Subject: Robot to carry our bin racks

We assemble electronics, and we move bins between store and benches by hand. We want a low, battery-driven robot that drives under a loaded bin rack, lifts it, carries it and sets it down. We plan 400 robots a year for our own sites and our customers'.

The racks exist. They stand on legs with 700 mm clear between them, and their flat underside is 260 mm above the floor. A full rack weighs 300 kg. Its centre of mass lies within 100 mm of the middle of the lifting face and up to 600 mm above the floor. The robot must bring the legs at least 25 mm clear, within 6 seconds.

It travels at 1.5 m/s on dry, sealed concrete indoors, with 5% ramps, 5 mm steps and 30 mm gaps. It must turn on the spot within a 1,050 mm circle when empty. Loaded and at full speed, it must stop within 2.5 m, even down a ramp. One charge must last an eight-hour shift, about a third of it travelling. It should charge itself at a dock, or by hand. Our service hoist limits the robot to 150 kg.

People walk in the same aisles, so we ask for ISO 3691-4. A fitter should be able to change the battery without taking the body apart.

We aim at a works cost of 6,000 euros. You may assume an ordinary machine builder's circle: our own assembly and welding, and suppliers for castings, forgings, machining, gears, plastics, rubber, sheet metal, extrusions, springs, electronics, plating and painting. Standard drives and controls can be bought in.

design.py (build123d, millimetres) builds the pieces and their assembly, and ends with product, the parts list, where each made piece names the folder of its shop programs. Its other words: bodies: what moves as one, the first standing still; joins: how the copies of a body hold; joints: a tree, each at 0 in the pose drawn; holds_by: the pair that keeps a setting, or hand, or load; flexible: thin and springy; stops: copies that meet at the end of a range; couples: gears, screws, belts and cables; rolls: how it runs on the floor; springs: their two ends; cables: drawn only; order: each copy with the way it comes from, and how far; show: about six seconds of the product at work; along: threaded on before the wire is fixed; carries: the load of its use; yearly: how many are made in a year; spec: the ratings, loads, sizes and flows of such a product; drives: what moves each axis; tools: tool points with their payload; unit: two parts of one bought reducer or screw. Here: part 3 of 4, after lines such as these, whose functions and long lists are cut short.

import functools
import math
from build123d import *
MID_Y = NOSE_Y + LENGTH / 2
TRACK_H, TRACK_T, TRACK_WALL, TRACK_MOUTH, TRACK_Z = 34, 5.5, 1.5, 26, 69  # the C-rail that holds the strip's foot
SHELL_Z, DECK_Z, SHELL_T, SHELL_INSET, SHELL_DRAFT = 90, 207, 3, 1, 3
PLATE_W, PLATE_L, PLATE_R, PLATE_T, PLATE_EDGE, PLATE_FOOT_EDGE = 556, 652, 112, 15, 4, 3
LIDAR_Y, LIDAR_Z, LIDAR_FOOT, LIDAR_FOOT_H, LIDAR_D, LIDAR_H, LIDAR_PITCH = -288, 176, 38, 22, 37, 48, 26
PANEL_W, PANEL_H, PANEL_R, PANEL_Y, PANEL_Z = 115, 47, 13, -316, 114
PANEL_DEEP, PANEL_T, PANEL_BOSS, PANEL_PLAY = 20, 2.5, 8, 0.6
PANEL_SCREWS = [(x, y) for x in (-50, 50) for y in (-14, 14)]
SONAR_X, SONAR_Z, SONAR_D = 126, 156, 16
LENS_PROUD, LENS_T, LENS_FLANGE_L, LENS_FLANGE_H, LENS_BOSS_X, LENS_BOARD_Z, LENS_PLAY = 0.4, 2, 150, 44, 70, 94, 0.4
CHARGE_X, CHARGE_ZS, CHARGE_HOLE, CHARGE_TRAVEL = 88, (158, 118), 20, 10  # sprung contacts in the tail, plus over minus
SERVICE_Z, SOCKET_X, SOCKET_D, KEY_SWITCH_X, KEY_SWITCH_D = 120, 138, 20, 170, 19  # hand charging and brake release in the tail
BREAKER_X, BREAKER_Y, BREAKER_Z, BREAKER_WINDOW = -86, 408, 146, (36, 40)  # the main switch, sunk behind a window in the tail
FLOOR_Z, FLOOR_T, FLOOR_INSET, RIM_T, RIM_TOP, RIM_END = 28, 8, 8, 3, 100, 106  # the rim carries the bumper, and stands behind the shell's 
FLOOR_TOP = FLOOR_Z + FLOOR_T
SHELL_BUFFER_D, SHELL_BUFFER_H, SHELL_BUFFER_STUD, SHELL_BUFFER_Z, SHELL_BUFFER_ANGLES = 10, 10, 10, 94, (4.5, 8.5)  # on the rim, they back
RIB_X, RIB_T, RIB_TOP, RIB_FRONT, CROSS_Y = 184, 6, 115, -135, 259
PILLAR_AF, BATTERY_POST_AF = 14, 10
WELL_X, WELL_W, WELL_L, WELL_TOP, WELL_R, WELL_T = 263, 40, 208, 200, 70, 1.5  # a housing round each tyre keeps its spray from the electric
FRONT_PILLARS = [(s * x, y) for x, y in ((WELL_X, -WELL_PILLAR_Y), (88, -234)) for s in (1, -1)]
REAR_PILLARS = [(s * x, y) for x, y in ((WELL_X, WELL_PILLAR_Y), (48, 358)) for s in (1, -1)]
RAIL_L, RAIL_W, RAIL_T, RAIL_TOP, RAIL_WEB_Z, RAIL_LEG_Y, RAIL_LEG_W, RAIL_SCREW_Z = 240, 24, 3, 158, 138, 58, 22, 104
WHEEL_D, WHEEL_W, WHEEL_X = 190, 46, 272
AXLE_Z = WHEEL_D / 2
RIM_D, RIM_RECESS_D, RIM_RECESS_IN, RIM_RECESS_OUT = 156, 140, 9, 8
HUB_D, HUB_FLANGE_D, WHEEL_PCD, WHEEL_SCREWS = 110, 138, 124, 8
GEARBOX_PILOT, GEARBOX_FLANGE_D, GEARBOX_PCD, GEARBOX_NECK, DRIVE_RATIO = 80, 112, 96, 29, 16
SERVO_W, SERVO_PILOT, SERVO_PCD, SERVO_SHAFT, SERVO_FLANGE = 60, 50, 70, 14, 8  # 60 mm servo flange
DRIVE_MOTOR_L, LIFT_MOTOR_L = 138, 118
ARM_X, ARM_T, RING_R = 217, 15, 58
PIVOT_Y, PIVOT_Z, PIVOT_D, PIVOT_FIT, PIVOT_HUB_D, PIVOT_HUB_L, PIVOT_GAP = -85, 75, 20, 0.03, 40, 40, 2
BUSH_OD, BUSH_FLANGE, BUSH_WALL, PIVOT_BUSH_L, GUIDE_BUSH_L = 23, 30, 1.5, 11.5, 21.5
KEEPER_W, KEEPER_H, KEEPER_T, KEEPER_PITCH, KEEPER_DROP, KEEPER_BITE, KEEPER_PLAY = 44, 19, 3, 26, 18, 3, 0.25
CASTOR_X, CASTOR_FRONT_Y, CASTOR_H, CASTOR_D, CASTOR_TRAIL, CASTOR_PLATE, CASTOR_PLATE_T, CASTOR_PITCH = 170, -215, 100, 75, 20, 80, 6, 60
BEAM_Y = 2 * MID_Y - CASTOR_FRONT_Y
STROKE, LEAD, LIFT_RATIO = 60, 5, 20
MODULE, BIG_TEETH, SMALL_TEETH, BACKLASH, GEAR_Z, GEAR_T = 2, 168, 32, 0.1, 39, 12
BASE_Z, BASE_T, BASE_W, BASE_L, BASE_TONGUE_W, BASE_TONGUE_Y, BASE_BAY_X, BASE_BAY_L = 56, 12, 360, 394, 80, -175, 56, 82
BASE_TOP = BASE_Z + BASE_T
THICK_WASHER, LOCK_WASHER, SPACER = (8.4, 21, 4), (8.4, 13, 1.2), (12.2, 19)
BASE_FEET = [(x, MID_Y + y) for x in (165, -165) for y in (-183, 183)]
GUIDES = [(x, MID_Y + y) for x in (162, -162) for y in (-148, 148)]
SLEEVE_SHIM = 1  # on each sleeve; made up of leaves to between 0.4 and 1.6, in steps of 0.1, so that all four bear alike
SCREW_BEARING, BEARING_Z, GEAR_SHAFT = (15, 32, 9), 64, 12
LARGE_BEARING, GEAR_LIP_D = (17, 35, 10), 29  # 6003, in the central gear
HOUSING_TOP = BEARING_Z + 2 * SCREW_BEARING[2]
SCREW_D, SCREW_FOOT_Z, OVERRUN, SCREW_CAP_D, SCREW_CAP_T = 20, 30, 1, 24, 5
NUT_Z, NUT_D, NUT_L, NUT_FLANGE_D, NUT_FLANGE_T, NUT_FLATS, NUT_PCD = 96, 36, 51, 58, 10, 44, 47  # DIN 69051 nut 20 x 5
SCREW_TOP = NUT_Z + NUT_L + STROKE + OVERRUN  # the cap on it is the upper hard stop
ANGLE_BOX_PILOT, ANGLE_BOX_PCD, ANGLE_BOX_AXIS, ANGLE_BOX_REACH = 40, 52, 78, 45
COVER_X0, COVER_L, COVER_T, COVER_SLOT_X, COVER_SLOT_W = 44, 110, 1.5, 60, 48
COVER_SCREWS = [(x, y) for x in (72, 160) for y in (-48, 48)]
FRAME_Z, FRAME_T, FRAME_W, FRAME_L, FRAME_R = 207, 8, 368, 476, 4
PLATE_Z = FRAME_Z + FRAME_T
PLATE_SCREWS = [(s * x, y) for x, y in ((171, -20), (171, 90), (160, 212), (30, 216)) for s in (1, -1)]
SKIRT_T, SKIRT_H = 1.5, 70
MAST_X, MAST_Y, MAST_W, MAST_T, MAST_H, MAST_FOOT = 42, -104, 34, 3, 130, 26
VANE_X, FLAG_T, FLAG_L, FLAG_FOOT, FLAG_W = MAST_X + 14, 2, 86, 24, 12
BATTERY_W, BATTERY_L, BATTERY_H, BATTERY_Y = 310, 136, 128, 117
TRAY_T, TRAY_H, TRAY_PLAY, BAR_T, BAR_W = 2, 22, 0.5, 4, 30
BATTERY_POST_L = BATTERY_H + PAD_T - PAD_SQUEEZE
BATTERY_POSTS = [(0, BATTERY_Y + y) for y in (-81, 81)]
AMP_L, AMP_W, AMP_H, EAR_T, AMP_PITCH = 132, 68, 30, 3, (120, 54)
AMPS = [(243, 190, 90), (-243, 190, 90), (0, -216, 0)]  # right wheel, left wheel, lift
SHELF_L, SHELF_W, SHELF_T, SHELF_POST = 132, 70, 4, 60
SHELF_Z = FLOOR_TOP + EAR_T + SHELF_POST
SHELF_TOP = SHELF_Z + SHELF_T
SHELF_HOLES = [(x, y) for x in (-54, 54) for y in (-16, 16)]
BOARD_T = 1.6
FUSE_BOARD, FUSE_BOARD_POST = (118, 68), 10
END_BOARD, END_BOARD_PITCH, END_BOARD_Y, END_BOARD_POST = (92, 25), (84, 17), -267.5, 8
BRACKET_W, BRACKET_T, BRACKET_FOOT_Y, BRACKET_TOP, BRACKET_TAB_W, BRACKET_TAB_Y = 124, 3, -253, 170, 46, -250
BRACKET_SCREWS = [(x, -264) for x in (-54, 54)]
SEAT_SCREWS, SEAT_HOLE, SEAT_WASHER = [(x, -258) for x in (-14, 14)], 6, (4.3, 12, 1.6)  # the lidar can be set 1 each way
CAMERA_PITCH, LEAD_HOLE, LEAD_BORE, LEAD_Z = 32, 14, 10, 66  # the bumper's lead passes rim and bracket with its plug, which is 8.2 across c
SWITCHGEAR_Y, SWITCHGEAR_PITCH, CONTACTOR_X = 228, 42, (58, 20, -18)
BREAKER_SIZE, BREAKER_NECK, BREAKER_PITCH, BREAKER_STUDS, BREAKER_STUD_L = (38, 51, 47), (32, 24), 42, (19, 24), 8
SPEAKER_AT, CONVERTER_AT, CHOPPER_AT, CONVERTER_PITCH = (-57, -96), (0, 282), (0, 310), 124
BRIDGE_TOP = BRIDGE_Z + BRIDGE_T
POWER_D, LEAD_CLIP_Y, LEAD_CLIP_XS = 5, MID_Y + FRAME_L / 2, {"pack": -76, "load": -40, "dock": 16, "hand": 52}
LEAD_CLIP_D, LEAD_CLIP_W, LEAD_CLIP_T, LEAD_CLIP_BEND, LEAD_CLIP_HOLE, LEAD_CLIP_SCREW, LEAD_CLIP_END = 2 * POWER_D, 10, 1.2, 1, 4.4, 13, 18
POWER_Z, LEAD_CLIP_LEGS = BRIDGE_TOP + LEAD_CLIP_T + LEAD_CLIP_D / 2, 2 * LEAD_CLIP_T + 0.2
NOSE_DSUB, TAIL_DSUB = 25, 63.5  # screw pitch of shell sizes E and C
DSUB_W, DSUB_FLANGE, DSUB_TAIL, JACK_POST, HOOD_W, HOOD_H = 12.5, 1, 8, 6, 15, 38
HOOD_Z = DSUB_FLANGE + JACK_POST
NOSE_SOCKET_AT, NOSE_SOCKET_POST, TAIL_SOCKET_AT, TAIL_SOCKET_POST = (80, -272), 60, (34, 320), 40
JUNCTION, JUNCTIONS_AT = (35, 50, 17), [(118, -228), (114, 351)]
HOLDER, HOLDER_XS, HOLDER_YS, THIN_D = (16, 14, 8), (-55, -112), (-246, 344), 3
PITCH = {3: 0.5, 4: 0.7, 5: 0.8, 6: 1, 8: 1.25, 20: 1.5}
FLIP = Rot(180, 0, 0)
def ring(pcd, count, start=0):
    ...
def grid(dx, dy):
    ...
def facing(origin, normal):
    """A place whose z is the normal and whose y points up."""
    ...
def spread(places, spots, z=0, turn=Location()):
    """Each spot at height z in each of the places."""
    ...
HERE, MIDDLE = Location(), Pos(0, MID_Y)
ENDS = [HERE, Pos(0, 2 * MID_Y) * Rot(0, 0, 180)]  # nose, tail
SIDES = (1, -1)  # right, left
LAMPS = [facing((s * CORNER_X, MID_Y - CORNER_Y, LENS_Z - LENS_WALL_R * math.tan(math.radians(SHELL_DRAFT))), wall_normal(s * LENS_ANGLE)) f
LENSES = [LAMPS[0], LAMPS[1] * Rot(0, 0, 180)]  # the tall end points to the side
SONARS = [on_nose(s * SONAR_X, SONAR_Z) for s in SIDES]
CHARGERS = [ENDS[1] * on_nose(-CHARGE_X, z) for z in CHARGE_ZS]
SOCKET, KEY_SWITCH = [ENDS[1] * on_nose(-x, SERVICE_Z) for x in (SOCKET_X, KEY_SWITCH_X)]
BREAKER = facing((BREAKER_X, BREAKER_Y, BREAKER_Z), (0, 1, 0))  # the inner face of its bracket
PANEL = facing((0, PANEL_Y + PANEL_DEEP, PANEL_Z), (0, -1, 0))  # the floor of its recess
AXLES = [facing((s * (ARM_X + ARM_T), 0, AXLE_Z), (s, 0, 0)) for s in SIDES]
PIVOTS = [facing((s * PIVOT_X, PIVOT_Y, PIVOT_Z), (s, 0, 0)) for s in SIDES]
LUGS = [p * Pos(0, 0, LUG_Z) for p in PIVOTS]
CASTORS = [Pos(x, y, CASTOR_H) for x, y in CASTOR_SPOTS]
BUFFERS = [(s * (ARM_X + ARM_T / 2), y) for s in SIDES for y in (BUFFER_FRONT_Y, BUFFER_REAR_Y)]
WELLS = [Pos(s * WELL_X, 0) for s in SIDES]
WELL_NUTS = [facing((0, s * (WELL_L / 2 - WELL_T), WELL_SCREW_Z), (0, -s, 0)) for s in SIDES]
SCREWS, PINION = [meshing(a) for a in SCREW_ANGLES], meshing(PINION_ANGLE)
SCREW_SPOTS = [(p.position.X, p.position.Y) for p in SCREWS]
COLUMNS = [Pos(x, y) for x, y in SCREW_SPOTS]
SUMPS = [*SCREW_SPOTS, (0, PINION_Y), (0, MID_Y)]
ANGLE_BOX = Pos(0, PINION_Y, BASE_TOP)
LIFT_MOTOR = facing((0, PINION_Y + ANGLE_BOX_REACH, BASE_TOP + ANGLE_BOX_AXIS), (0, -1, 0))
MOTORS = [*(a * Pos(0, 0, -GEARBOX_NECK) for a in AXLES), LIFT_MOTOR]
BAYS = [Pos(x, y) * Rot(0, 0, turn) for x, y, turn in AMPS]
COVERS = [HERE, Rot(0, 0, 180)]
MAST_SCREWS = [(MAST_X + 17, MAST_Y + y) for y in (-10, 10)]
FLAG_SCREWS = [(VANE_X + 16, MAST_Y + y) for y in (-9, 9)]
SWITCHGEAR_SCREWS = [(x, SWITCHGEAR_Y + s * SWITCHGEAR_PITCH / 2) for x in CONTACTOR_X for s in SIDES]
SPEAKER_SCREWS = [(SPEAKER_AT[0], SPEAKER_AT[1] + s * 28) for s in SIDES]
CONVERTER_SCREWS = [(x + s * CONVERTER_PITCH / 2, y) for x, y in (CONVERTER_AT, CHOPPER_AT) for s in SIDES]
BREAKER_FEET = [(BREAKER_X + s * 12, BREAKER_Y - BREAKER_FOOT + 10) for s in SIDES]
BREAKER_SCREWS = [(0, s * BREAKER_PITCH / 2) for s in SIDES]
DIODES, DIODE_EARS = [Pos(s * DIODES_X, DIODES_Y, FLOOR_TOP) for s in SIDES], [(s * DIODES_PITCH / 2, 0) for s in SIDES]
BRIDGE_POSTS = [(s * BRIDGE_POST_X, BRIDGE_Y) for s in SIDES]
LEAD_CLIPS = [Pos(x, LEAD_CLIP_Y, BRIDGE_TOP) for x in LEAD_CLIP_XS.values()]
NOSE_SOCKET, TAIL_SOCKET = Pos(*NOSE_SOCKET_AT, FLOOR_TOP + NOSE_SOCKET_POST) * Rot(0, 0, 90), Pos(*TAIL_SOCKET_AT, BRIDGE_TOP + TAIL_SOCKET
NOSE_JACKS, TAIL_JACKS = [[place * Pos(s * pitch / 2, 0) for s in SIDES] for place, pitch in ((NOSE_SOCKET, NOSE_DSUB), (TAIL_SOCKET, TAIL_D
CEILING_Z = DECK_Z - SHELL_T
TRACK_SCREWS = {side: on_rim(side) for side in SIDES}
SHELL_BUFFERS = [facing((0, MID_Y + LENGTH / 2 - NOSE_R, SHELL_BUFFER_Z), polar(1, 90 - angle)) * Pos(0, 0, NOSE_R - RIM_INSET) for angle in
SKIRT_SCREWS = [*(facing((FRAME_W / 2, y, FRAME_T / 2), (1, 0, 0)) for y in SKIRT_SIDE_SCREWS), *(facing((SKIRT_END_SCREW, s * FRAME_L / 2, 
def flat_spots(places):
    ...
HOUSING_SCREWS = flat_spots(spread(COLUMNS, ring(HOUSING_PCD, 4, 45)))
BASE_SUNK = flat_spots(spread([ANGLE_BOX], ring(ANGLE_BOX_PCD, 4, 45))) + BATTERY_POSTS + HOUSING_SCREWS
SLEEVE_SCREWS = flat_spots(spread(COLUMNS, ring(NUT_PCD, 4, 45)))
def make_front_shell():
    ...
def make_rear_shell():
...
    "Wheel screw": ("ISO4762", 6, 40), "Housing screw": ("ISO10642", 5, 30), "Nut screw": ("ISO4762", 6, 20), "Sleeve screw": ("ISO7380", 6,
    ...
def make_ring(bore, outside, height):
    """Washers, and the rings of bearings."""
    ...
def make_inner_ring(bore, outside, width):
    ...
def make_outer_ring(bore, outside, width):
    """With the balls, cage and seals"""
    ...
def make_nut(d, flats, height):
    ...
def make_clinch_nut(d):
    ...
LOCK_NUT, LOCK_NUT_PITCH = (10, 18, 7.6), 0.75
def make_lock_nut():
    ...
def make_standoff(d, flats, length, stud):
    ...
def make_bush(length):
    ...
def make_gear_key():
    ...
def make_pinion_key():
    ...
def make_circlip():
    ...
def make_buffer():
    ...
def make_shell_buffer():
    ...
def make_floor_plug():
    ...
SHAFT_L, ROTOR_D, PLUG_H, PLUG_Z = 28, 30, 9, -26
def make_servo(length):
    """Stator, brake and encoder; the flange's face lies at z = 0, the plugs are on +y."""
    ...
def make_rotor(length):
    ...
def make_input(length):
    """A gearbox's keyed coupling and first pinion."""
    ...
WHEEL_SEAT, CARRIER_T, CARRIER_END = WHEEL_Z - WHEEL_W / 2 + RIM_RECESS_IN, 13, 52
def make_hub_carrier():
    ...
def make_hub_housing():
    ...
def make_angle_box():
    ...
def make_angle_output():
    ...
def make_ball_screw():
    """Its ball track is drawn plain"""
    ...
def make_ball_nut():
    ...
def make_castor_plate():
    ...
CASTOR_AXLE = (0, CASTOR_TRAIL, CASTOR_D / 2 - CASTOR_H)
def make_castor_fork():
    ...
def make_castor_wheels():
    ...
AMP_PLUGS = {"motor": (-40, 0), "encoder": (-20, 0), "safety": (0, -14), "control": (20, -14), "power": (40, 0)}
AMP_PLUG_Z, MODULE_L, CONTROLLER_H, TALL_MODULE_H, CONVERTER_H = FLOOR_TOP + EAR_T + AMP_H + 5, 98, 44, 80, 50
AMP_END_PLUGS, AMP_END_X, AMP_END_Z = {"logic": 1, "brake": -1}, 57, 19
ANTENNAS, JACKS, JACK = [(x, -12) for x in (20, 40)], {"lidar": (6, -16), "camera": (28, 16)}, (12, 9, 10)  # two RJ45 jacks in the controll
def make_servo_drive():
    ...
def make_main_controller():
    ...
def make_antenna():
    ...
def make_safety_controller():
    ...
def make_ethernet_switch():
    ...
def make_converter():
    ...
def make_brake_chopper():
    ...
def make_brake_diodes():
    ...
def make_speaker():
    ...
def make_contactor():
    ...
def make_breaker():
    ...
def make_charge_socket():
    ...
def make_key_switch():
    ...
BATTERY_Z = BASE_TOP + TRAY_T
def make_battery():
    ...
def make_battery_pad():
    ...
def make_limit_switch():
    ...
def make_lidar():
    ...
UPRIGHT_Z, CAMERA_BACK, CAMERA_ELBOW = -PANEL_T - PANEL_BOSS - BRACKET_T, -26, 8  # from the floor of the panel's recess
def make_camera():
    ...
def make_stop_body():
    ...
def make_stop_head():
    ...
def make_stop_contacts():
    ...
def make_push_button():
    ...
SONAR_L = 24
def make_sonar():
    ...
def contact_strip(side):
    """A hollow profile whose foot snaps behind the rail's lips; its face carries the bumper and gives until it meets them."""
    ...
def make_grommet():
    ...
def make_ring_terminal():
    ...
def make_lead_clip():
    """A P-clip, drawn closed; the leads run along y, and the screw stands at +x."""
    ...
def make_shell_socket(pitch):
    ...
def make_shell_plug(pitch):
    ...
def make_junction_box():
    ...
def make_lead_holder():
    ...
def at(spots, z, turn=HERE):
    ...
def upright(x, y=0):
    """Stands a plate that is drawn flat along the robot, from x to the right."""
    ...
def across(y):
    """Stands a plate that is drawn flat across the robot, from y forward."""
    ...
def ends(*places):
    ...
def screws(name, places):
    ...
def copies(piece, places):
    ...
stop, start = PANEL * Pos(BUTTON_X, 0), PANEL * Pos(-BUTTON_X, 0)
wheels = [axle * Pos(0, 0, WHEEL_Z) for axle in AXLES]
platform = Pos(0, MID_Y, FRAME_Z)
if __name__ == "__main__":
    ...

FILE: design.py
    led_boards = ends(*[lamp * Pos(0, 0, LENS_BOARD_Z - BOARD_T) for lamp in LAMPS])
    rails = [turn * Pos(RIB_X + RIB_T, 0) for turn in COVERS]
    pillars = FRONT_PILLARS + REAR_PILLARS
    bearings = [column * Pos(0, 0, z) for column in COLUMNS for z in (BEARING_Z + SCREW_BEARING[2], BEARING_Z)]
    end_board_z = FLOOR_TOP + BRACKET_T + END_BOARD_POST
    assembly = Compound(children=[
        HERE * make_floor(),  # Floor-1
        *copies(make_side_rib(), [upright(RIB_X), upright(-RIB_X - RIB_T)]),  # Side rib
        across(CROSS_Y + RIB_T) * make_cross_rib(),  # Cross rib-1
        *copies(make_pivot_lug(), LUGS),  # Pivot lug
        *copies(make_floor_plug(), at(SUMPS, FLOOR_Z)),  # Floor plug
        HERE * make_front_rim(),  # Front rim-1
        HERE * make_rear_rim(),  # Rear rim-1
        *copies(make_buffer(), at(BUFFERS, FLOOR_TOP)),  # Buffer
        *copies(make_cable_rail(), rails),  # Cable rail
        *copies(make_clinch_nut(5), [rail * nut for rail in rails for nut in RAIL_NUTS]),  # Rail nut
        *screws("Rail screw", [facing((s * RIB_X, y, RAIL_SCREW_Z), (-s, 0, 0)) for s in SIDES for y in (RAIL_LEG_Y, -RAIL_LEG_Y)]),  # Rail screw
        *copies(make_rocker_arm(), [upright(ARM_X), upright(-ARM_X - ARM_T)]),  # Rocker arm
        across(BEAM_Y + ARM_T / 2) * make_rear_beam(),  # Rear beam-1
        *copies(make_castor_foot(), [c * Rot(0, 0, turn) for c, turn in zip(CASTORS, (0, 180, 180, 0))]),  # Castor foot
        *copies(make_pivot_hub(), PIVOTS),  # Pivot hub
        *copies(make_bush(PIVOT_BUSH_L), [p * turn * Pos(0, 0, PIVOT_HUB_L / 2) for p in PIVOTS for turn in (HERE, FLIP)]),  # Pivot bush
        *copies(make_pivot_pin(), spread(LUGS, [(0, 0)], RIB_T)),  # Pivot pin
        *copies(make_keeper(), spread(LUGS, [(0, 0)], RIB_T)),  # Keeper
        *screws("Keeper screw", spread(LUGS, KEEPER_SCREWS, RIB_T + KEEPER_T)),  # Keeper screw
        *copies(make_castor_plate(), CASTORS),  # Castor plate
        *copies(make_castor_fork(), CASTORS),  # Castor fork
        *copies(make_castor_wheels(), [c * facing(CASTOR_AXLE, (1, 0, 0)) for c in CASTORS]),  # Castor wheels
        *screws("Castor screw", spread(CASTORS, grid(CASTOR_PITCH, CASTOR_PITCH), -CASTOR_PLATE_T, FLIP)),  # Castor screw
        *copies(make_hub_carrier(), AXLES),  # Hub gearbox carrier
        *copies(make_hub_housing(), AXLES),  # Hub gearbox housing
        *copies(make_input(GEARBOX_NECK + CARRIER_END), MOTORS[:2]),  # Hub gearbox input
        *screws("Gearbox screw", spread(AXLES, ring(GEARBOX_PCD, 6), -ARM_T, FLIP)),  # Gearbox screw
        *copies(make_servo(DRIVE_MOTOR_L), MOTORS[:2]),  # Drive motor
        *copies(make_rotor(DRIVE_MOTOR_L), MOTORS[:2]),  # Drive rotor
        *screws("Motor screw", spread(MOTORS, ring(SERVO_PCD, 4, 45), -SERVO_FLANGE, FLIP)),  # Motor screw
        *copies(make_wheel_rim(), wheels),  # Wheel rim
        *copies(make_tyre(), wheels),  # Tyre
        *screws("Wheel screw", spread(wheels, ring(WHEEL_PCD, WHEEL_SCREWS), WHEEL_W / 2 - RIM_RECESS_OUT)),  # Wheel screw
        HERE * make_lift_base(),  # Lift base-1
        *copies(make_base_foot(), at(BASE_FEET, BASE_Z)),  # Base foot
        *copies(make_ring(*THICK_WASHER), at(BASE_FEET, BASE_TOP) + at(GUIDES, BASE_Z, FLIP)),  # Thick washer
        *copies(make_ring(*LOCK_WASHER), at(BASE_FEET, BASE_TOP + THICK_WASHER[2])),  # Lock washer
        *screws("Base screw", at(BASE_FEET, BASE_TOP + THICK_WASHER[2] + LOCK_WASHER[2])),  # Base screw
        *copies(make_gear_cover(), spread(COVERS, [(0, 0)], BASE_Z - COVER_T)),  # Gear cover

        *screws("Cover screw", spread(COVERS, COVER_SCREWS, BASE_Z - COVER_T, FLIP)),  # Cover screw
        MIDDLE * make_centre_boss(),  # Centre boss-1
        Pos(0, MID_Y, GEAR_Z) * make_central_gear(),  # Central gear-1
        Pos(0, MID_Y, GEAR_Z - 1) * make_circlip(),  # Circlip-1
        *copies(make_bearing_housing(), COLUMNS),  # Bearing housing
        *copies(make_inner_ring(*SCREW_BEARING), bearings),  # Screw bearing inner
        *copies(make_outer_ring(*SCREW_BEARING), bearings),  # Screw bearing outer
        Pos(0, MID_Y, GEAR_Z) * make_inner_ring(*LARGE_BEARING),  # Large bearing inner-1
        Pos(0, MID_Y, GEAR_Z) * make_outer_ring(*LARGE_BEARING),  # Large bearing outer-1
        *copies(make_bearing_cap(), at(SCREW_SPOTS, HOUSING_TOP)),  # Bearing cap
        *screws("Housing screw", at(HOUSING_SCREWS, BASE_Z, FLIP)),  # Housing screw
        *copies(make_ball_screw(), SCREWS),  # Ball screw
        *copies(make_ball_nut(), at(SCREW_SPOTS, NUT_Z)),  # Ball nut
        *copies(make_screw_cap(), at(SCREW_SPOTS, SCREW_TOP)),  # Screw cap
        *screws("End screw", at(SCREW_SPOTS, SCREW_TOP + SCREW_CAP_T)),  # End screw
        *copies(make_nut_sleeve(), at(SCREW_SPOTS, NUT_Z + NUT_FLANGE_T)),  # Nut sleeve
        *copies(make_sleeve_shim(), at(SCREW_SPOTS, FRAME_Z - SLEEVE_SHIM)),  # Sleeve shim
        *screws("Nut screw", spread(COLUMNS, NUT_SCREWS, NUT_Z, FLIP)),  # Nut screw
        *copies(make_gear_spacer(), at(SCREW_SPOTS, GEAR_Z + GEAR_T)),  # Gear spacer
        *copies(make_gear_key(), [p * Plane((3.5, 0, GEAR_Z + GEAR_T / 2), x_dir=(0, 0, 1), z_dir=(1, 0, 0)).location for p in SCREWS]),  # Gear key
        *copies(make_screw_gear(), spread(SCREWS, [(0, 0)], GEAR_Z)),  # Screw gear
        *copies(make_lock_nut(), at(SCREW_SPOTS, GEAR_Z, FLIP)),  # Lock nut
        ANGLE_BOX * make_angle_box(),  # Angle gearbox-1
        PINION * make_angle_output(),  # Angle gearbox output-1
        LIFT_MOTOR * make_input(ANGLE_BOX_REACH - 9.5),  # Angle gearbox input-1
        *screws("Angle gearbox screw", at(BASE_SUNK[:4], BASE_Z, FLIP)),  # Angle gearbox screw
        LIFT_MOTOR * make_servo(LIFT_MOTOR_L),  # Lift motor-1
        LIFT_MOTOR * make_rotor(LIFT_MOTOR_L),  # Lift rotor-1
        PINION * make_pinion_key(),  # Pinion key-1
        PINION * Pos(0, 0, GEAR_Z) * make_pinion(),  # Pinion-1
        PINION * Pos(0, 0, GEAR_Z - 1.2) * make_ring(5.3, 20, 1.2),  # Pinion washer-1
        *screws("Pinion screw", [PINION * Pos(0, 0, GEAR_Z - 1.2) * FLIP]),  # Pinion screw
        *copies(make_guide_tube(), at(GUIDES, BASE_TOP)),  # Guide tube
        *copies(make_bush(GUIDE_BUSH_L), at(GUIDES, BASE_TOP + TUBE_L)),  # Guide bush
        *screws("Tube screw", at(GUIDES, BASE_Z - THICK_WASHER[2], FLIP)),  # Tube screw
        HERE * make_switch_mast(),  # Switch mast-1
        *screws("Mast screw", at(MAST_SCREWS, BASE_TOP + MAST_T)),  # Mast screw
        *copies(make_limit_switch(), LIMITS),  # Limit switch
        *screws("Limit screw", spread(LIMITS, LIMIT_SCREWS, EAR_T)),  # Limit screw
        platform * make_lift_frame(),  # Lift frame-1
        *copies(make_guide_post(), at(GUIDES, FRAME_Z)),  # Guide post
        *screws("Post screw", at(GUIDES, PLATE_Z)),  # Post screw
        *screws("Sleeve screw", at(SLEEVE_SCREWS, PLATE_Z)),  # Sleeve screw
        HERE * make_flag(),  # Flag-1
        *screws("Flag screw", at(FLAG_SCREWS, FRAME_Z - FLAG_T, FLIP)),  # Flag screw
        *copies(make_lift_skirt(), [platform * turn for turn in COVERS]),  # Lift skirt
        *screws("Skirt screw", [platform * turn * p * Pos(0, 0, SKIRT_T) for turn in COVERS for p in SKIRT_SCREWS]),  # Skirt screw
        Pos(0, MID_Y, PLATE_Z) * make_top_plate(),  # Top plate-1
        Pos(0, MID_Y, PLATE_Z + PLATE_T) * make_mat(),  # Mat-1
        *screws("Plate screw", spread([MIDDLE], PLATE_SCREWS, PLATE_Z + PLATE_T)),  # Plate screw
        Pos(0, BATTERY_Y, BASE_TOP) * make_battery_tray(),  # Battery tray-1
        *copies(make_battery_post(), at(BATTERY_POSTS, BATTERY_Z)),  # Battery post
        *screws("Battery post screw", at(BATTERY_POSTS, BASE_Z, FLIP)),  # Battery post screw
        Pos(0, BATTERY_Y, BATTERY_Z) * make_battery(),  # Battery-1
        Pos(0, BATTERY_Y, BATTERY_Z + BATTERY_POST_L) * make_battery_bar(),  # Battery bar-1
        Pos(0, BATTERY_Y, BATTERY_Z + BATTERY_POST_L) * make_battery_pad(),  # Battery pad-1
        *screws("Bar screw", at(BATTERY_POSTS, BATTERY_Z + BATTERY_POST_L + BAR_T)),  # Bar screw
        *copies(make_contactor(), at([(x, SWITCHGEAR_Y) for x in CONTACTOR_X], BASE_TOP)),  # Contactor
        HERE * make_breaker_bracket(),  # Breaker bracket-1
        BREAKER * make_breaker(),  # Breaker-1
        *screws("Breaker screw", spread([BREAKER], BREAKER_SCREWS, BRACKET_T)),  # Breaker screw
        Pos(*SPEAKER_AT, BASE_TOP) * Rot(0, 0, 90) * make_speaker(),  # Speaker-1
        *screws("Switchgear screw", at(SWITCHGEAR_SCREWS + SPEAKER_SCREWS, BASE_TOP + EAR_T)),  # Switchgear screw
        Pos(*CONVERTER_AT, FLOOR_TOP) * make_converter(),  # Converter-1
        Pos(*CHOPPER_AT, FLOOR_TOP) * make_brake_chopper(),  # Brake chopper-1
        *screws("Converter screw", at(CONVERTER_SCREWS, FLOOR_TOP + EAR_T)),  # Converter screw
        *copies(make_servo_drive(), spread(BAYS, [(0, 0)], FLOOR_TOP)),  # Servo drive
        *copies(make_standoff(4, 7, SHELF_POST, 8), spread(BAYS, grid(*AMP_PITCH), FLOOR_TOP + EAR_T) + at(BRIDGE_POSTS, FLOOR_TOP)),  # Shelf post
        *copies(make_shelf(), spread(BAYS, [(0, 0)], SHELF_Z)),  # Shelf
        *screws("Shelf screw", spread(BAYS, grid(*AMP_PITCH), SHELF_TOP) + at(BRIDGE_POSTS, BRIDGE_TOP)),  # Shelf screw
        *copies(make_brake_diodes(), DIODES),  # Brake diodes
        *screws("Diode screw", spread(DIODES, DIODE_EARS, EAR_T)),  # Diode screw
        HERE * make_lead_bridge(),  # Lead bridge-1
        *copies(make_lead_clip(), LEAD_CLIPS),  # Lead clip
        *screws("Lead clip screw", spread(LEAD_CLIPS, [(LEAD_CLIP_SCREW, 0)], LEAD_CLIP_LEGS)),  # Lead clip screw
        *copies(make_standoff(3, 5.5, NOSE_SOCKET_POST, 6), at(flat_spots(NOSE_JACKS), FLOOR_TOP)),  # Nose socket post
        *copies(make_standoff(3, 5.5, TAIL_SOCKET_POST, 6), at(flat_spots(TAIL_JACKS), BRIDGE_TOP)),  # Tail socket post
        NOSE_SOCKET * make_shell_socket(NOSE_DSUB),  # Nose socket-1
        TAIL_SOCKET * make_shell_socket(TAIL_DSUB),  # Tail socket-1
        *copies(make_standoff(3, 4.75, JACK_POST, 6), spread(NOSE_JACKS + TAIL_JACKS, [(0, 0)], DSUB_FLANGE)),  # Jack post
        NOSE_SOCKET * make_shell_plug(NOSE_DSUB),  # Nose plug-1
        TAIL_SOCKET * make_shell_plug(TAIL_DSUB),  # Tail plug-1
        *screws("Plug screw", spread(NOSE_JACKS + TAIL_JACKS, [(0, 0)], HOOD_Z + EAR_T)),  # Plug screw
        *copies(make_standoff(4, 7, FUSE_BOARD_POST, 6), spread(BAYS[:1], SHELF_HOLES, SHELF_TOP)),  # Fuse board post
        BAYS[0] * Pos(0, 0, SHELF_TOP + FUSE_BOARD_POST) * make_fuse_board(),  # Fuse board-1
        *screws("Fuse board screw", spread(BAYS[:1], SHELF_HOLES, SHELF_TOP + FUSE_BOARD_POST + BOARD_T)),  # Fuse board screw
        BAYS[1] * Pos(0, SHELF_HOLES[-1][1], SHELF_TOP) * make_safety_controller(),  # Safety controller-1
        BAYS[1] * Pos(0, SHELF_HOLES[0][1], SHELF_TOP) * make_ethernet_switch(),  # Ethernet switch-1
        BAYS[2] * Pos(0, 0, SHELF_TOP) * make_main_controller(),  # Main controller-1
        *screws("Module screw", spread(BAYS[1:], SHELF_HOLES, SHELF_TOP + EAR_T)),  # Module screw
        *copies(make_antenna(), spread(BAYS[2:], ANTENNAS, SHELF_TOP + EAR_T + CONTROLLER_H)),  # Antenna
        *copies(make_sensor_bracket(), ENDS),  # Sensor bracket
        *copies(make_grommet(), ends(UPRIGHT * Pos(0, LEAD_Z - PANEL_Z))),  # Grommet
        *copies(make_clinch_nut(4), spread(ENDS, SEAT_SCREWS, BRACKET_TOP - BRACKET_T, FLIP)),  # Seat nut
        *screws("Bracket screw", spread(ENDS, BRACKET_SCREWS, FLOOR_TOP + BRACKET_T) + at(BREAKER_FEET, FLOOR_TOP + BRACKET_T)),  # Bracket screw
        *copies(make_standoff(3, 5.5, END_BOARD_POST, 6), spread(ENDS, END_BOARD_SCREWS, FLOOR_TOP + BRACKET_T)),  # End board post
        *copies(make_end_board(), ends(Pos(0, END_BOARD_Y, end_board_z))),  # End board
        *screws("End board screw", spread(ENDS, END_BOARD_SCREWS, end_board_z + BOARD_T)),  # End board screw
        *copies(make_panel(), ends(PANEL)),  # Panel
        *screws("Panel screw", spread(ends(PANEL), PANEL_SCREWS, UPRIGHT_Z, FLIP)),  # Panel screw
        *copies(make_stop_body(), ends(stop)),  # Stop button
        *copies(make_stop_head(), ends(stop)),  # Stop button head
        *copies(make_ring(16, 20, 4), ends(stop * Pos(0, 0, -PANEL_T) * FLIP)),  # Stop button nut
        *copies(make_stop_contacts(), ends(stop)),  # Stop button contacts
        *copies(make_push_button(), ends(start)),  # Push button
        *copies(make_nut(19, 22, 3), ends(start * Pos(0, 0, -PANEL_T) * FLIP)),  # Push button nut
        *copies(make_camera(), ends(PANEL)),  # Camera
        *screws("Camera screw", spread(ends(PANEL), CAMERA_SCREWS, UPRIGHT_Z - EAR_T, FLIP)),  # Camera screw
        *copies(make_lidar_seat(), ENDS),  # Lidar seat
        *copies(make_ring(*SEAT_WASHER), spread(ENDS, SEAT_SCREWS, LIDAR_Z)),  # Seat washer
        *screws("Seat screw", spread(ENDS, SEAT_SCREWS, LIDAR_Z + SEAT_WASHER[2])),  # Seat screw
        *copies(make_lidar(), ends(Pos(0, LIDAR_Y, LIDAR_Z))),  # Lidar
        *screws("Lidar screw", spread(ENDS, LIDAR_SCREWS, BRACKET_TOP, FLIP)),  # Lidar screw
        *copies(make_pillar(), at(pillars, FLOOR_TOP)),  # Pillar
        *screws("Pillar screw", at(pillars, FLOOR_Z, FLIP)),  # Pillar screw
        *copies(make_wheel_well(), WELLS),  # Wheel well
        *copies(make_well_wall(), [upright(s * (WELL_X - (WELL_W + WELL_T) / 2)) for s in SIDES]),  # Well wall
        *copies(make_clinch_nut(4), [well * nut for well in WELLS for nut in WELL_NUTS]),  # Well nut
        *screws("Well screw", [well * nut * Pos(0, 0, -WELL_T - PILLAR_AF) * FLIP for well in WELLS for nut in WELL_NUTS]),  # Well screw
        HERE * make_front_shell(),  # Front shell-1
        HERE * make_rear_shell(),  # Rear shell-1
        *screws("Shell screw", at(pillars, DECK_Z)),  # Shell screw
        *copies(make_junction_box(), at(JUNCTIONS_AT, CEILING_Z)),  # Junction box
        *copies(make_lead_holder(), at([(x, y) for y in HOLDER_YS for x in HOLDER_XS], CEILING_Z)),  # Lead holder
        *copies(make_lens(), ends(*LENSES)),  # Lens
        *copies(make_led_board(), led_boards),  # LED board
        *screws("LED board screw", spread(led_boards, LED_BOARD_SCREWS, 0, FLIP)),  # LED board screw
        *copies(make_sonar(), ends(*SONARS)),  # Ultrasonic sensor
        *copies(make_nut(SONAR_D, 20, 4), spread(ends(*SONARS), [(0, 0)], -SHELL_T - 0.05, FLIP)),  # Ultrasonic sensor nut
        *copies(make_contact_collar(), CHARGERS),  # Contact collar
        *copies(make_nut(CHARGE_HOLE, 24, 5), spread(CHARGERS, [(0, 0)], -SHELL_T - 0.05, FLIP)),  # Contact nut
        *copies(make_contact_spring(), spread(CHARGERS, [(0, 0)], COLLAR_POCKET_Z)),  # Contact spring
        *copies(make_charge_contact(), spread(CHARGERS, [(0, 0)], CONTACT_Z)),  # Charge contact
        *copies(make_ring(*CONTACT_WASHER), spread(CHARGERS, [(0, 0)], -COLLAR_L, FLIP)),  # Contact washer
        *copies(make_ring_terminal(), TERMINALS),  # Ring terminal
        *copies(make_nut(8, 13, 6.8), spread(TERMINALS, [(0, 0)], 1)),  # Terminal nut
        SOCKET * make_charge_socket(),  # Charge socket-1
        SOCKET * Pos(0, 0, -SHELL_T - 0.05) * FLIP * make_nut(SOCKET_D, 24, 4),  # Charge socket nut-1
        KEY_SWITCH * make_key_switch(),  # Brake release switch-1
        KEY_SWITCH * Pos(0, 0, -SHELL_T - 0.05) * FLIP * make_nut(KEY_SWITCH_D, 22, 3),  # Brake release nut-1
        HERE * make_front_bumper_rail(),  # Front bumper rail-1
        HERE * make_rear_bumper_rail(),  # Rear bumper rail-1
        *screws("Bumper rail screw", spread(TRACK_SCREWS[-1] + TRACK_SCREWS[1], [(0, 0)], TRACK_WALL)),  # Bumper rail screw
        HERE * contact_strip(-1),  # Front contact strip-1
        HERE * contact_strip(1),  # Rear contact strip-1
        HERE * make_front_bumper(),  # Front bumper-1
        HERE * make_rear_bumper(),  # Rear bumper-1
        *copies(make_shell_buffer(), SHELL_BUFFERS),  # Shell buffer
    ])


def n(name, first=1, last=None):
    """Copies first to last of a piece."""
    return [f"{name}-{k}" for k in range(first, (last or first) + 1)]


def lot(name, k, size):
    """The k-th set of so many copies."""
    return n(name, size * (k - 1) + 1, size * k)


def nth(k, *names):
    return [f"{name}-{k}" for name in names]


def made(name, material, finish):
    return {name: {"folder": name.lower().replace(" ", "_"), "material": material, "finish": finish}}


def bought(name, what, material, finish, grams, *threads):
    return {name: {"bought": what, "material": material, "finish": finish, "grams": grams, **({"threads": list(threads)} if threads else {})}}


def thread(d, start, end, male=False, pitch=None):
    return {"male": male, "d": d, "pitch": pitch or PITCH[d], "from": list(start), "to": list(end)}


def threads(d, spots, z0, z1, place=HERE):
    return [thread(d, (place * Pos(x, y, z0)).position, (place * Pos(x, y, z1)).position) for x, y in spots]


def put(names, way, travel):
    return {"put": names, "from": list(way), "travel": travel}


def group(name, *steps):
    return {"group": name, "steps": list(steps)}


def out(place, sign=1):
    return tuple(round(v, 5) for v in Plane(place).z_dir * sign)


def cable(d, finish, *corners, place=HERE, first="frame"):
    """A cable along straight runs, bent to a little over three diameters at each corner; from a moving body it hangs free as far as its second corner."""
    points = [(place * Pos(c)).position for c in corners]
    ways = [(b - a).normalized() for a, b in zip(points, points[1:])]
    marks = [(points[0], ways[0])]
    for corner, before, after in zip(points[1:], ways, ways[1:]):
        reach = 3.2 * d * math.tan(math.radians(before.get_angle(after)) / 2)
        marks += [(corner - before * reach, before), (corner + after * reach, after)]
    marks.append((points[-1], ways[-1]))
    if first != "frame":
        del marks[1:3]
    marks = [m for m, after in zip(marks, marks[1:] + [None]) if not after or (after[0] - m[0]).length > 1]
    return {"d": d, "finish": finish + " rubber", "through": [["frame" if k else first, [round(v, 2) for v in p], [round(v, 3) for v in w]] for k, (p, w) in enumerate(marks)]}


ABOVE, BELOW, FRONT, BACK = (0, 0, 1), (0, 0, -1), (0, -1, 0), (0, 1, 0)
STEEL, BLACK, ZINC = "mild steel S235", "black paint", "zinc steel"
HUB_BOX = "planetary hub gearbox 16:1 for a 60 mm servo, 60 N m, with wheel bearings and lip seal, 400 kg"
ANGLE_GEARBOX = "right-angle planetary gearbox 60 mm, 20:1, 40 N m"
DRIVE_SERVO = "brushless servo motor 60 mm, 48 V 400 W, 1.27 N m, 3000 rpm, spring brake 24 V 1.3 N m for emergency stops of 350 J, 2500-line encoder"
LIFT_SERVO = "brushless servo motor 60 mm, 48 V 200 W, 0.64 N m, 3000 rpm, spring brake, multi-turn encoder"
BALL_SCREW = "ball screw and nut 20 x 5 with wipers, thread 126 long, ends machined, 15.2 kN"
CASTOR = "twin-wheel swivel castor for AGVs, top plate 80 x 80, 100 high, 75 polyurethane, 350 kg"
STOP = "emergency stop button 16 mm, 30 mm low head, twist release, 2 NC"
BUTTON, SONAR = "panel push button 19 mm, momentary, raised, 24 V 5 A", "ultrasonic sensor M16, 24 V 0.3 W"
SUPPORT = "angular contact ball bearing 7002, 15 x 32 x 9, 25 degrees, sealed, matched in pairs, 6.1 kN, 3.2 kN static"
HAND_CHARGE = "touch-proof panel socket M20, four poles: 2 x 60 V 20 A and 2 x 24 V 3 A"
BRAKE_RELEASE = "key switch 19 mm, three positions, two poles, 24 V 5 A"
STRIP = "hollow safety contact strip 40 x 13 with snap-in foot, {} long, switches at 1.5 and gives 6, four-wire"
WHEELS = list(zip((1, 2), SIDES, ("right", "left")))
CARRIERS = ["right rocker", "left rocker", "frame", "frame"]
MOTOR_LEAD_Z, LANE_X, LANE_Z, FUSE_Z, BOARD_Z = AXLE_Z + SERVO_W / 2 + PLUG_H / 2, 200, RAIL_TOP + 4, SHELF_TOP + FUSE_BOARD_POST + BOARD_T, FLOOR_TOP + BRACKET_T + END_BOARD_POST + BOARD_T
SAG_Z, CONTROLLER_TOP, MODULE_TOP, LIDAR_LEAD = 100, SHELF_TOP + EAR_T + CONTROLLER_H, SHELF_TOP + EAR_T + TALL_MODULE_H, (0, LIDAR_Y + LIDAR_FOOT / 2, 183)
KEY_LEAD_Y, KEY_LEAD_Z, CAMERA_LEAD = 286, BRIDGE_TOP + 1.6, (0, PANEL_Y + PANEL_DEEP - CAMERA_BACK + CAMERA_ELBOW / 2, PANEL_Z + CAMERA_ELBOW / 2)
END_PLUGS = {"trunk": (-24, 6.5), "button": (2, 6.5), "stop": (27, 6.5), "bumper": (0, -7.5), "shell": (18, -7.5)}
FUSE_PLUGS = {"supply": (0, 22), "chopper": (-28, 22), "right": (30, -22), "left": (0, -22), "lift": (-30, -22)}
CONTACT_ORDER = [("Contact collar", 1), ("Contact nut", -1), ("Contact spring", 1), ("Charge contact", 1), ("Contact washer", -1), ("Ring terminal", -1), ("Terminal nut", -1)]
SERVICE_ORDER = [("Charge socket", SOCKET, 1), ("Charge socket nut", SOCKET, -1), ("Brake release switch", KEY_SWITCH, 1), ("Brake release nut", KEY_SWITCH, -1)]


def plug(name, z=BOARD_Z):
    return END_PLUGS[name][0], END_BOARD_Y + END_PLUGS[name][1], z


def fuse(name, z=FUSE_Z, along=0):
    return tuple((BAYS[0] * Pos(FUSE_PLUGS[name][0] + along, FUSE_PLUGS[name][1], z)).position)


def stud(pole, level, y=BREAKER_Y - BREAKER_SIZE[2] - BREAKER_STUD_L):
    """In line with a stud of the breaker: pole 1 is plus, level 1 the battery's side."""
    return BREAKER_X + pole * BREAKER_STUDS[0] / 2, y, BREAKER_Z + level * BREAKER_STUDS[1] / 2


def point(place, x, y, z):
    return tuple((place * Pos(x, y, z)).position)


def clipped(name, side, *ys):
    """In line with a clip on the lead bridge, as the right (1) or left (-1) lead of its pair."""
    return [(LEAD_CLIP_XS[name] + side * POWER_D / 2, y, POWER_Z) for y in ys]


def from_socket(x, z):
    """Down from the tail shell's socket."""
    return [(x, TAIL_SOCKET_AT[1], level) for level in (TAIL_SOCKET.position.Z - DSUB_TAIL, z)]


def into_lamp(end, s):
    """Along the back of an LED board to its plug."""
    return [point(end * LAMPS[SIDES.index(s)], x, 0, LENS_BOARD_Z - BOARD_T - gap) for x, gap in ((-s * 50, 10), (0, 10), (0, 0))]


def into_sonar(end, s):
    return [point(end * SONARS[SIDES.index(s)], 0, 0, -SONAR_L - gap) for gap in (13, 0)]


def box(k, x, y, z):
    """A point on a shell's junction box, in shares of its half width, its half length and its depth."""
    return JUNCTIONS_AT[k][0] + x * JUNCTION[0] / 2, JUNCTIONS_AT[k][1] + y * JUNCTION[1] / 2, CEILING_Z - z * JUNCTION[2]


def held(k, side, x):
    """From a junction box through the lead holders under the deck, as far as x."""
    return [(at, HOLDER_YS[k] + side * THIN_D / 2, CEILING_Z - HOLDER[2] / 2) for at in (box(k, -1, 0, 0)[0], x)]


def amp_end(k, name, reach=0, aside=0):
    """In line with a plug in an end of a servo drive."""
    return point(BAYS[k], AMP_END_PLUGS[name] * (AMP_END_X + reach), aside, FLOOR_TOP + AMP_END_Z)


def jack(name, z=CONTROLLER_TOP - JACK[2]):
    return point(BAYS[2], *JACKS[name], z)


def into_drive(s, name, z):
    """Down beside the rib and into a plug of a wheel's servo drive."""
    x, y = AMP_PLUGS[name]
    return (s * LANE_X, AMPS[0][1] + x, z), (s * LANE_X, AMPS[0][1] + x, AMP_PLUG_Z), (s * (AMPS[0][0] - 6) - y, AMPS[0][1] + x, AMP_PLUG_Z)


product = {
    "name": "Lifting AGV, 300 kg",
    "yearly": 400,
    "pieces": {
        **{k: v for name in ("Floor", "Side rib", "Cross rib", "Pivot lug", "Front rim", "Rear rim", "Lift frame", "Lift skirt", "Sensor bracket", "Breaker bracket") for k, v in made(name, STEEL, BLACK).items()},
        **{k: v for name in ("Rocker arm", "Rear beam", "Castor foot", "Pivot hub", "Wheel well", "Well wall") for k, v in made(name, STEEL, BLACK).items()},
        **{k: v for name in ("Cable rail", "Keeper", "Bearing cap", "Gear cover", "Switch mast", "Flag", "Battery tray", "Battery bar", "Shelf") for k, v in made(name, STEEL, ZINC).items()},
        **{k: v for name in ("Base foot", "Gear spacer", "Centre boss", "Bearing housing", "Guide tube") for k, v in made(name, "free-cutting steel 11SMnPb30", "blackened steel").items()},
        **made("Central gear", "steel C45", "blackened steel"),
        **{k: v for name in ("Pivot pin", "Guide post", "Screw gear", "Pinion") for k, v in made(name, "alloy steel 42CrMo4", "blackened steel").items()},
        **{k: v for name in ("Lift base", "Nut sleeve", "Pillar", "Battery post", "Lidar seat") for k, v in made(name, "aluminium 6061-T6", "aluminium").items()},
        **made("Wheel rim", STEEL, BLACK), **made("Tyre", "rubber NR", "black rubber"),
        **made("Top plate", "aluminium 6061-T6", "#17181b paint"), **made("Mat", "rubber NBR", "#1b1d22 rubber"),
        **made("Front shell", "ABS", "white plastic"), **made("Rear shell", "ABS", "white plastic"),
        **made("Front bumper", "rubber EPDM", "#222326 rubber"), **made("Rear bumper", "rubber EPDM", "#222326 rubber"),
        **made("Lens", "PC", "#6fe6ff plastic"), **made("Panel", "ABS", "black plastic"),
        **made("Charge contact", "copper", "nickel"), **made("Contact collar", "acetal (POM)", "black plastic"), **made("Contact spring", "stainless steel 304", "stainless steel"),
        **made("LED board", "FR4", "white"), **made("End board", "FR4", "green"), **made("Fuse board", "FR4", "green"), **made("Screw cap", STEEL, ZINC),
        **made("Lead bridge", STEEL, ZINC), **made("Sleeve shim", "stainless steel 304", "stainless steel"),
        **made("Front bumper rail", "aluminium 6063-T6", "aluminium"), **made("Rear bumper rail", "aluminium 6063-T6", "aluminium"),
        **{name: {"bought": f"{kind} {'' if kind == 'TAPPING' else 'M'}{d}x{length}"} for name, (kind, d, length) in FASTENERS.items()},
        "Wheel screw": {"bought": "ISO4762 M6x40", "finish": "blackened steel"}, "Plate screw": {"bought": "ISO10642 M8x25", "finish": "blackened steel"},
        "Contact washer": {"bought": "ISO7089 M8"}, "Terminal nut": {"bought": "ISO4032 M8"}, "Rail nut": {"bought": "CLINCH M5"}, "Seat nut": {"bought": "CLINCH M4"}, "Well nut": {"bought": "CLINCH M4"},
        **bought("Seat washer", "thick washer DIN 7349 M4, 12 x 1.6, zinc steel", "steel", ZINC, 1.2),

        **bought("Lock nut", "self-locking slotted round nut GUK M10 x 0.75, 18 x 7.6", "steel", ZINC, 8, thread(LOCK_NUT[0], (0, 0, 0), (0, 0, LOCK_NUT[2]), False, LOCK_NUT_PITCH)),
        **bought("Lock washer", "ribbed lock washer M8, 13 x 1.2", "spring steel", "blackened steel", 0.7),
        **bought("Battery pad", "self-adhesive EPDM foam tape 25 x 3, 120 long", "foam", "black rubber", 1.3),
        "Large bearing inner": {"bought": "BEARING 6003"}, "Large bearing outer": {"bought": "BEARING 6003"},
        **bought("Screw bearing inner", SUPPORT, "bearing steel 100Cr6", "ground steel", 10), **bought("Screw bearing outer", SUPPORT, "bearing steel 100Cr6", "ground steel", 21),
        **bought("Thick washer", "thick washer DIN 7349 M8, 21 x 4, zinc steel", "steel", ZINC, 9), **bought("Pinion washer", "penny washer M5, 20 x 1.2, zinc steel", "steel", ZINC, 3),
        **bought("Contact nut", "lock nut M20 x 1.5, 24 across flats, polyamide", "pa6", "black plastic", 1.5, thread(CHARGE_HOLE, (0, 0, 0), (0, 0, 5))),
        **bought("Floor plug", "snap-in blanking plug for a 28 mm hole in 8 mm plate", "LDPE", "black plastic", 1.5),
        **bought("Ring terminal", "ring terminal M8, 6 mm2", "copper", "tin", 3),
        **bought("Grommet", "open grommet for a 14 mm hole in 3 mm sheet, bore 10", "rubber", "black rubber", 0.7),
        **bought("Circlip", "shaft circlip DIN 471 17 x 1, groove 16.2 x 1.1", "spring steel", "blackened steel", 0.8),
        **bought("Gear key", "parallel key DIN6885 A 4 x 4 x 10, steel C45", "steel C45", "bright steel", 1.15),
        **bought("Pinion key", "parallel key DIN6885 A 5 x 5 x 10, steel C45", "steel C45", "bright steel", 1.8),
        **bought("Pivot bush", "flanged composite bush 20 x 23 x 11.5, flange 30", "mild steel strip with sintered bronze and PTFE lining", "bronze", 12),
        **bought("Guide bush", "flanged composite bush 20 x 23 x 21.5, flange 30", "mild steel strip with sintered bronze and PTFE lining", "bronze", 20),
        **bought("Buffer", "rubber bump stop 20 x 15, stud M6 x 8", "rubber", "black rubber", 11, thread(6, (0, 0, 0), (0, 0, -FLOOR_T), True)),
        **{k: v for name, d, length, stud, grams in (("Shelf post", 4, SHELF_POST, 8, 21), ("Fuse board post", 4, FUSE_BOARD_POST, 6, 3.3), ("End board post", 3, END_BOARD_POST, 6, 1.7),
                                                          ("Nose socket post", 3, NOSE_SOCKET_POST, 6, 13), ("Tail socket post", 3, TAIL_SOCKET_POST, 6, 9), ("Jack post", 3, JACK_POST, 6, 1.1))
           for k, v in bought(name, f"male-female hexagon standoff M{d} x {length} + {stud}, brass", "brass", "brass", grams,
                              thread(d, (0, 0, 0), (0, 0, -stud), True), thread(d, (0, 0, length), (0, 0, length - min(length - 2, 2 * d)))).items()},
        **bought("Castor plate", CASTOR, "steel", ZINC, 400), **bought("Castor fork", CASTOR, "steel", ZINC, 350), **bought("Castor wheels", CASTOR, "polyurethane on steel", "dark grey rubber", 650),
        **bought("Hub gearbox carrier", HUB_BOX, "steel", "blackened steel", 2500, *threads(6, ring(GEARBOX_PCD, 6), 0, CARRIER_T), *threads(4, ring(SERVO_PCD, 4, 45), -GEARBOX_NECK, 11 - GEARBOX_NECK)),
        **bought("Hub gearbox housing", HUB_BOX, "steel", BLACK, 2100, *threads(6, ring(WHEEL_PCD, WHEEL_SCREWS), WHEEL_SEAT, CARRIER_T + 1)),
        **bought("Hub gearbox input", HUB_BOX, "steel", "bright steel", 170),
        **bought("Drive motor", DRIVE_SERVO, "aluminium", "dark grey paint", 1450), **bought("Drive rotor", DRIVE_SERVO, "steel", "bright steel", 450),
        **bought("Lift motor", LIFT_SERVO, "aluminium", "dark grey paint", 1150), **bought("Lift rotor", LIFT_SERVO, "steel", "bright steel", 350),
        **bought("Angle gearbox", ANGLE_GEARBOX, "aluminium", "grey paint", 1400, *threads(5, ring(ANGLE_BOX_PCD, 4, 45), 0, 11), *threads(4, ring(SERVO_PCD, 4, 45), 0, 11, ANGLE_BOX.inverse() * LIFT_MOTOR)),
        **bought("Angle gearbox output", ANGLE_GEARBOX, "steel", "bright steel", 300, *threads(5, [(0, 0)], GEAR_Z + 0.5, GEAR_Z + 14)),
        **bought("Angle gearbox input", ANGLE_GEARBOX, "steel", "bright steel", 130),
        **bought("Ball screw", BALL_SCREW, "bearing steel", "bright steel", 360, thread(LOCK_NUT[0], (0, 0, SCREW_FOOT_Z), (0, 0, GEAR_Z + 0.5), True, LOCK_NUT_PITCH), thread(SCREW_D, (0, 0, HOUSING_TOP), (0, 0, SCREW_TOP), True, LEAD),
                 *threads(6, [(0, 0)], SCREW_TOP, SCREW_TOP - 13)),
        **bought("Ball nut", BALL_SCREW, "bearing steel", "grey steel", 338, thread(SCREW_D, (0, 0, 0), (0, 0, NUT_L), False, LEAD)),
        **bought("Battery", "LiFePO4 battery pack 48 V 20 Ah, with BMS, protection, 60 A fuse, thermistors and two fused charge ports", "steel", "#2a4f8f paint", 11000),
        **bought("Breaker", "panel-mount DC circuit breaker and isolator, two-pole, 80 V 50 A, lockable, with stud boots", "pa6", "black plastic", 140, *threads(3, BREAKER_SCREWS, 0, -7)),
        **bought("Brake chopper", "brake chopper for 48 V, fused, switches at 56 V onto its 4.7 ohm resistor, 50 W, 670 W for 3 s", "aluminium", "aluminium", 280),
        **bought("Charge socket", HAND_CHARGE, "pa6", "black plastic", 18, thread(SOCKET_D, (0, 0, 0), (0, 0, -16), True, 1)),
        **bought("Charge socket nut", HAND_CHARGE, "pa6", "black plastic", 1, thread(SOCKET_D, (0, 0, 0), (0, 0, 4), False, 1)),
        **bought("Brake release switch", BRAKE_RELEASE, "zinc", "nickel", 35, thread(KEY_SWITCH_D, (0, 0, 0), (0, 0, -16), True, 1)),
        **bought("Brake release nut", BRAKE_RELEASE, "brass", "nickel", 4, thread(KEY_SWITCH_D, (0, 0, 0), (0, 0, 3), False, 1)),
        **bought("Contactor", "DC contactor 80 V 50 A, coil 24 V 2 W, with mirror contact", "pa6", "black plastic", 140),
        **bought("Converter", "DC/DC converter 48 V to 24 V 6 A, fused, 10 W loss", "aluminium", "aluminium", 300),
        **bought("Servo drive", "servo drive 48 V 12 A, 36 A peak, a torque limit for each sense, CAN, separate 24 V logic supply for processor and encoder, encoder output, "
                 "quick-stop input, two-channel safe torque off, brake output with its own 24 V inlet, soft start", "aluminium", "dark grey paint", 390),
        **bought("Main controller", "AGV navigation controller 24 V 15 W, with inertial sensor, Wi-Fi, CAN and Ethernet", "aluminium", "grey paint", 520, *[thread(6, (x, y, EAR_T + CONTROLLER_H), (x, y, EAR_T + CONTROLLER_H - 6), False, 0.7) for x, y in ANTENNAS]),
        **bought("Antenna", "Wi-Fi stub antenna, SMA", "abs", "black plastic", 6, thread(6, (0, 0, 0), (0, 0, -5), True, 0.7)),
        **bought("Safety controller", "safety controller 24 V 4 W, two-channel, with speed and ramp monitor for two encoders, quick-stop output and two delayed force-guided relays 6 A (SS1)", "pa6", "yellow plastic", 280),
        **bought("Ethernet switch", "industrial Ethernet switch, 5 ports, 24 V 3 W", "aluminium", "dark grey paint", 220),
        **bought("Speaker", "enclosed speaker 8 ohm 3 W", "abs", "black plastic", 60),
        **bought("Limit switch", "slotted optical sensor 24 V, 6 mm gap", "pbt", "black plastic", 6),
        **bought("Lidar", "2D time-of-flight navigation lidar, 24 V 2 W, switchable obstacle fields to 4 m, two switched outputs, Ethernet", "pc", "black plastic", 75, *threads(3, grid(LIDAR_PITCH, LIDAR_PITCH), 0, 8)),
        **bought("Camera", "3D depth camera module, 2 W, with fixed lead and RJ45 plug", "aluminium", "#0a0c12 plastic", 30),
        **bought("Stop button", STOP, "pa6", "black plastic", 5, thread(16, (0, 0, -9.5), (0, 0, -0.5), True, 1)), **bought("Stop button head", STOP, "pa6", "red plastic", 6),
        **bought("Stop button nut", STOP, "pa6", "grey plastic", 1.5, thread(16, (0, 0, 0), (0, 0, 4), False, 1)), **bought("Stop button contacts", STOP, "pa6", "grey plastic", 5),
        **bought("Push button", BUTTON, "aluminium", "#26282b paint", 20, thread(19, (0, 0, 0), (0, 0, -16), True, 1)),
        **bought("Push button nut", BUTTON, "brass", "nickel", 4, thread(19, (0, 0, 0), (0, 0, 3), False, 1)),
        **bought("Ultrasonic sensor", SONAR, "pbt", "light grey plastic", 12, thread(SONAR_D, (0, 0, 0), (0, 0, -SONAR_L), True, 1)),
        **bought("Ultrasonic sensor nut", SONAR, "pa6", "black plastic", 1, thread(SONAR_D, (0, 0, 0), (0, 0, 4), False, 1)),
        **bought("Brake diodes", "diode module, two inlets and one outlet, 24 V 3 A, with coil suppressor", "pa6", "grey plastic", 18),
        "Lead clip": {"bought": "nylon P-clip 10 mm, 10 wide, M4, black", "material": "pa6", "finish": "black plastic", "grams": 0.9, "flexible": True},
        **bought("Lead holder", "self-adhesive nylon cable holder 16 x 14", "pa6", "white plastic", 0.8),
        **bought("Junction box", "potting box 50 x 35 x 17, ABS, filled over crimped splices", "abs", "black plastic", 40),
        **bought("Nose socket", "D-sub socket, 9 poles, 5 A", "pbt", "nickel", 6), **bought("Nose plug", "D-sub plug, 9 poles, 5 A, with hood and cable clamp", "abs", "grey plastic", 16),
        **bought("Tail socket", "D-sub socket 21W4, 4 poles 30 A and 17 poles 5 A", "pbt", "nickel", 22), **bought("Tail plug", "D-sub plug 21W4, 4 poles 30 A and 17 poles 5 A, with side-entry hood and cable clamp", "abs", "grey plastic", 45),
        **bought("Front contact strip", STRIP.format(860), "rubber", "black rubber", 260), **bought("Rear contact strip", STRIP.format(1100), "rubber", "black rubber", 330),
        **bought("Shell buffer", "rubber bump stop 10 x 10, 55 Shore A, stud M4 x 10", "rubber", "black rubber", 2, thread(4, (0, 0, 0), (0, 0, -SHELL_BUFFER_STUD), True)),
    },
    "bodies": {
        "frame": ["Floor-1"],
        **{f"{side} rocker": nth(k, "Rocker arm", "Castor foot", "Pivot hub", "Castor plate", "Hub gearbox carrier", "Drive motor") + lot("Pivot bush", k, 2) + lot("Castor screw", k, 4) + lot("Gearbox screw", k, 6) + lot("Motor screw", k, 4) for k, s, side in WHEELS},
        **{f"{side} wheel": nth(k, "Hub gearbox housing", "Wheel rim", "Tyre") + lot("Wheel screw", k, WHEEL_SCREWS) for k, s, side in WHEELS},
        **{f"{side} rotor": nth(k, "Drive rotor", "Hub gearbox input") for k, s, side in WHEELS},
        **{f"castor fork {k}": n("Castor fork", k) for k in range(1, 5)},
        **{f"castor wheels {k}": n("Castor wheels", k) for k in range(1, 5)},
        "platform": nth(1, "Lift frame", "Top plate", "Mat", "Flag") + n("Ball nut", 1, 4) + n("Nut sleeve", 1, 4) + n("Sleeve shim", 1, 4) + n("Nut screw", 1, 24) + n("Sleeve screw", 1, 16) + n("Guide post", 1, 4) + n("Post screw", 1, 4)
                    + n("Flag screw", 1, 2) + n("Lift skirt", 1, 2) + n("Skirt screw", 1, 10) + n("Plate screw", 1, 8),
        **{f"screw {k}": nth(k, "Ball screw", "Gear spacer", "Gear key", "Screw gear", "Lock nut", "Screw cap", "End screw") + lot("Screw bearing inner", k, 2) for k in range(1, 5)},
        "central gear": ["Central gear-1", "Large bearing outer-1"],
        "pinion": nth(1, "Angle gearbox output", "Pinion key", "Pinion", "Pinion washer", "Pinion screw"),
        "lift rotor": nth(1, "Lift rotor", "Angle gearbox input"),
        **{f"stop head {k}": n("Stop button head", k) for k in (1, 2)},
        **{f"charge contact {k}": nth(k, "Charge contact", "Contact washer", "Ring terminal", "Terminal nut") for k in (1, 2)},
    },
    "joins": [  # every screw in metal that has no lock washer or lock nut is set with medium threadlocker, which is not listed as glue
        *[["Floor-1", c, "weld"] for c in n("Side rib", 1, 2) + n("Pivot lug", 1, 2) + nth(1, "Cross rib", "Rear beam", "Front rim", "Rear rim")],  # MAG fillets
        *[["Cross rib-1", c, "weld"] for c in n("Side rib", 1, 2)],
        *[[f"Rocker arm-{k}", c, "weld"] for k in (1, 2) for c in nth(k, "Castor foot", "Pivot hub")],  # the hub's outer bead lies in its chamfer and is dressed flush
        *[["Rear beam-1", c, "weld"] for c in n("Castor foot", 3, 4)],  # fillets of 5 along both sides of the arm, and of 4 round the knee
        *[[*nth(k, "Wheel well", "Well wall"), "weld"] for k in (1, 2)],  # stitched
        *[[c, "Floor-1", "snap"] for c in n("Floor plug", 1, 6)],
        *[[c, f"Pivot hub-{k}", "press"] for k in (1, 2) for c in lot("Pivot bush", k, 2)],
        *[[f"Tyre-{k}", f"Wheel rim-{k}", "overmould"] for k in (1, 2)],
        *[[c, "Lift base-1", "press"] for c in n("Base foot", 1, 4) + ["Centre boss-1"]],
        *[[*nth(k, "Guide bush", "Guide tube"), "press"] for k in range(1, 5)],
        *[[c, f"Ball screw-{k}", "press"] for k in range(1, 5) for c in lot("Screw bearing inner", k, 2)],
        ["Large bearing outer-1", "Central gear-1", "press"], ["Circlip-1", "Centre boss-1", "snap"],
        *[[*nth(k, "Grommet", "Sensor bracket"), "snap"] for k in (1, 2)], ["Mat-1", "Top plate-1", "glue"], ["Battery pad-1", "Battery bar-1", "glue"],
        *[[c, f"{sheet}-{k}", "press"] for nut, sheet in (("Rail nut", "Cable rail"), ("Seat nut", "Sensor bracket"), ("Well nut", "Wheel well")) for k in (1, 2) for c in lot(nut, k, 2)],
        *[[c, f"{end} shell-1", "glue"] for k, end in ((1, "Front"), (2, "Rear")) for c in lot("Lens", k, 2) + n("Junction box", k) + lot("Lead holder", k, 2)],
        *[[f"{end} contact strip-1", f"{end} {piece}-1", how] for end in ("Front", "Rear") for piece, how in (("bumper rail", "snap"), ("bumper", "glue"))],  # rubber is bonded to rubber over its whole height
    ],
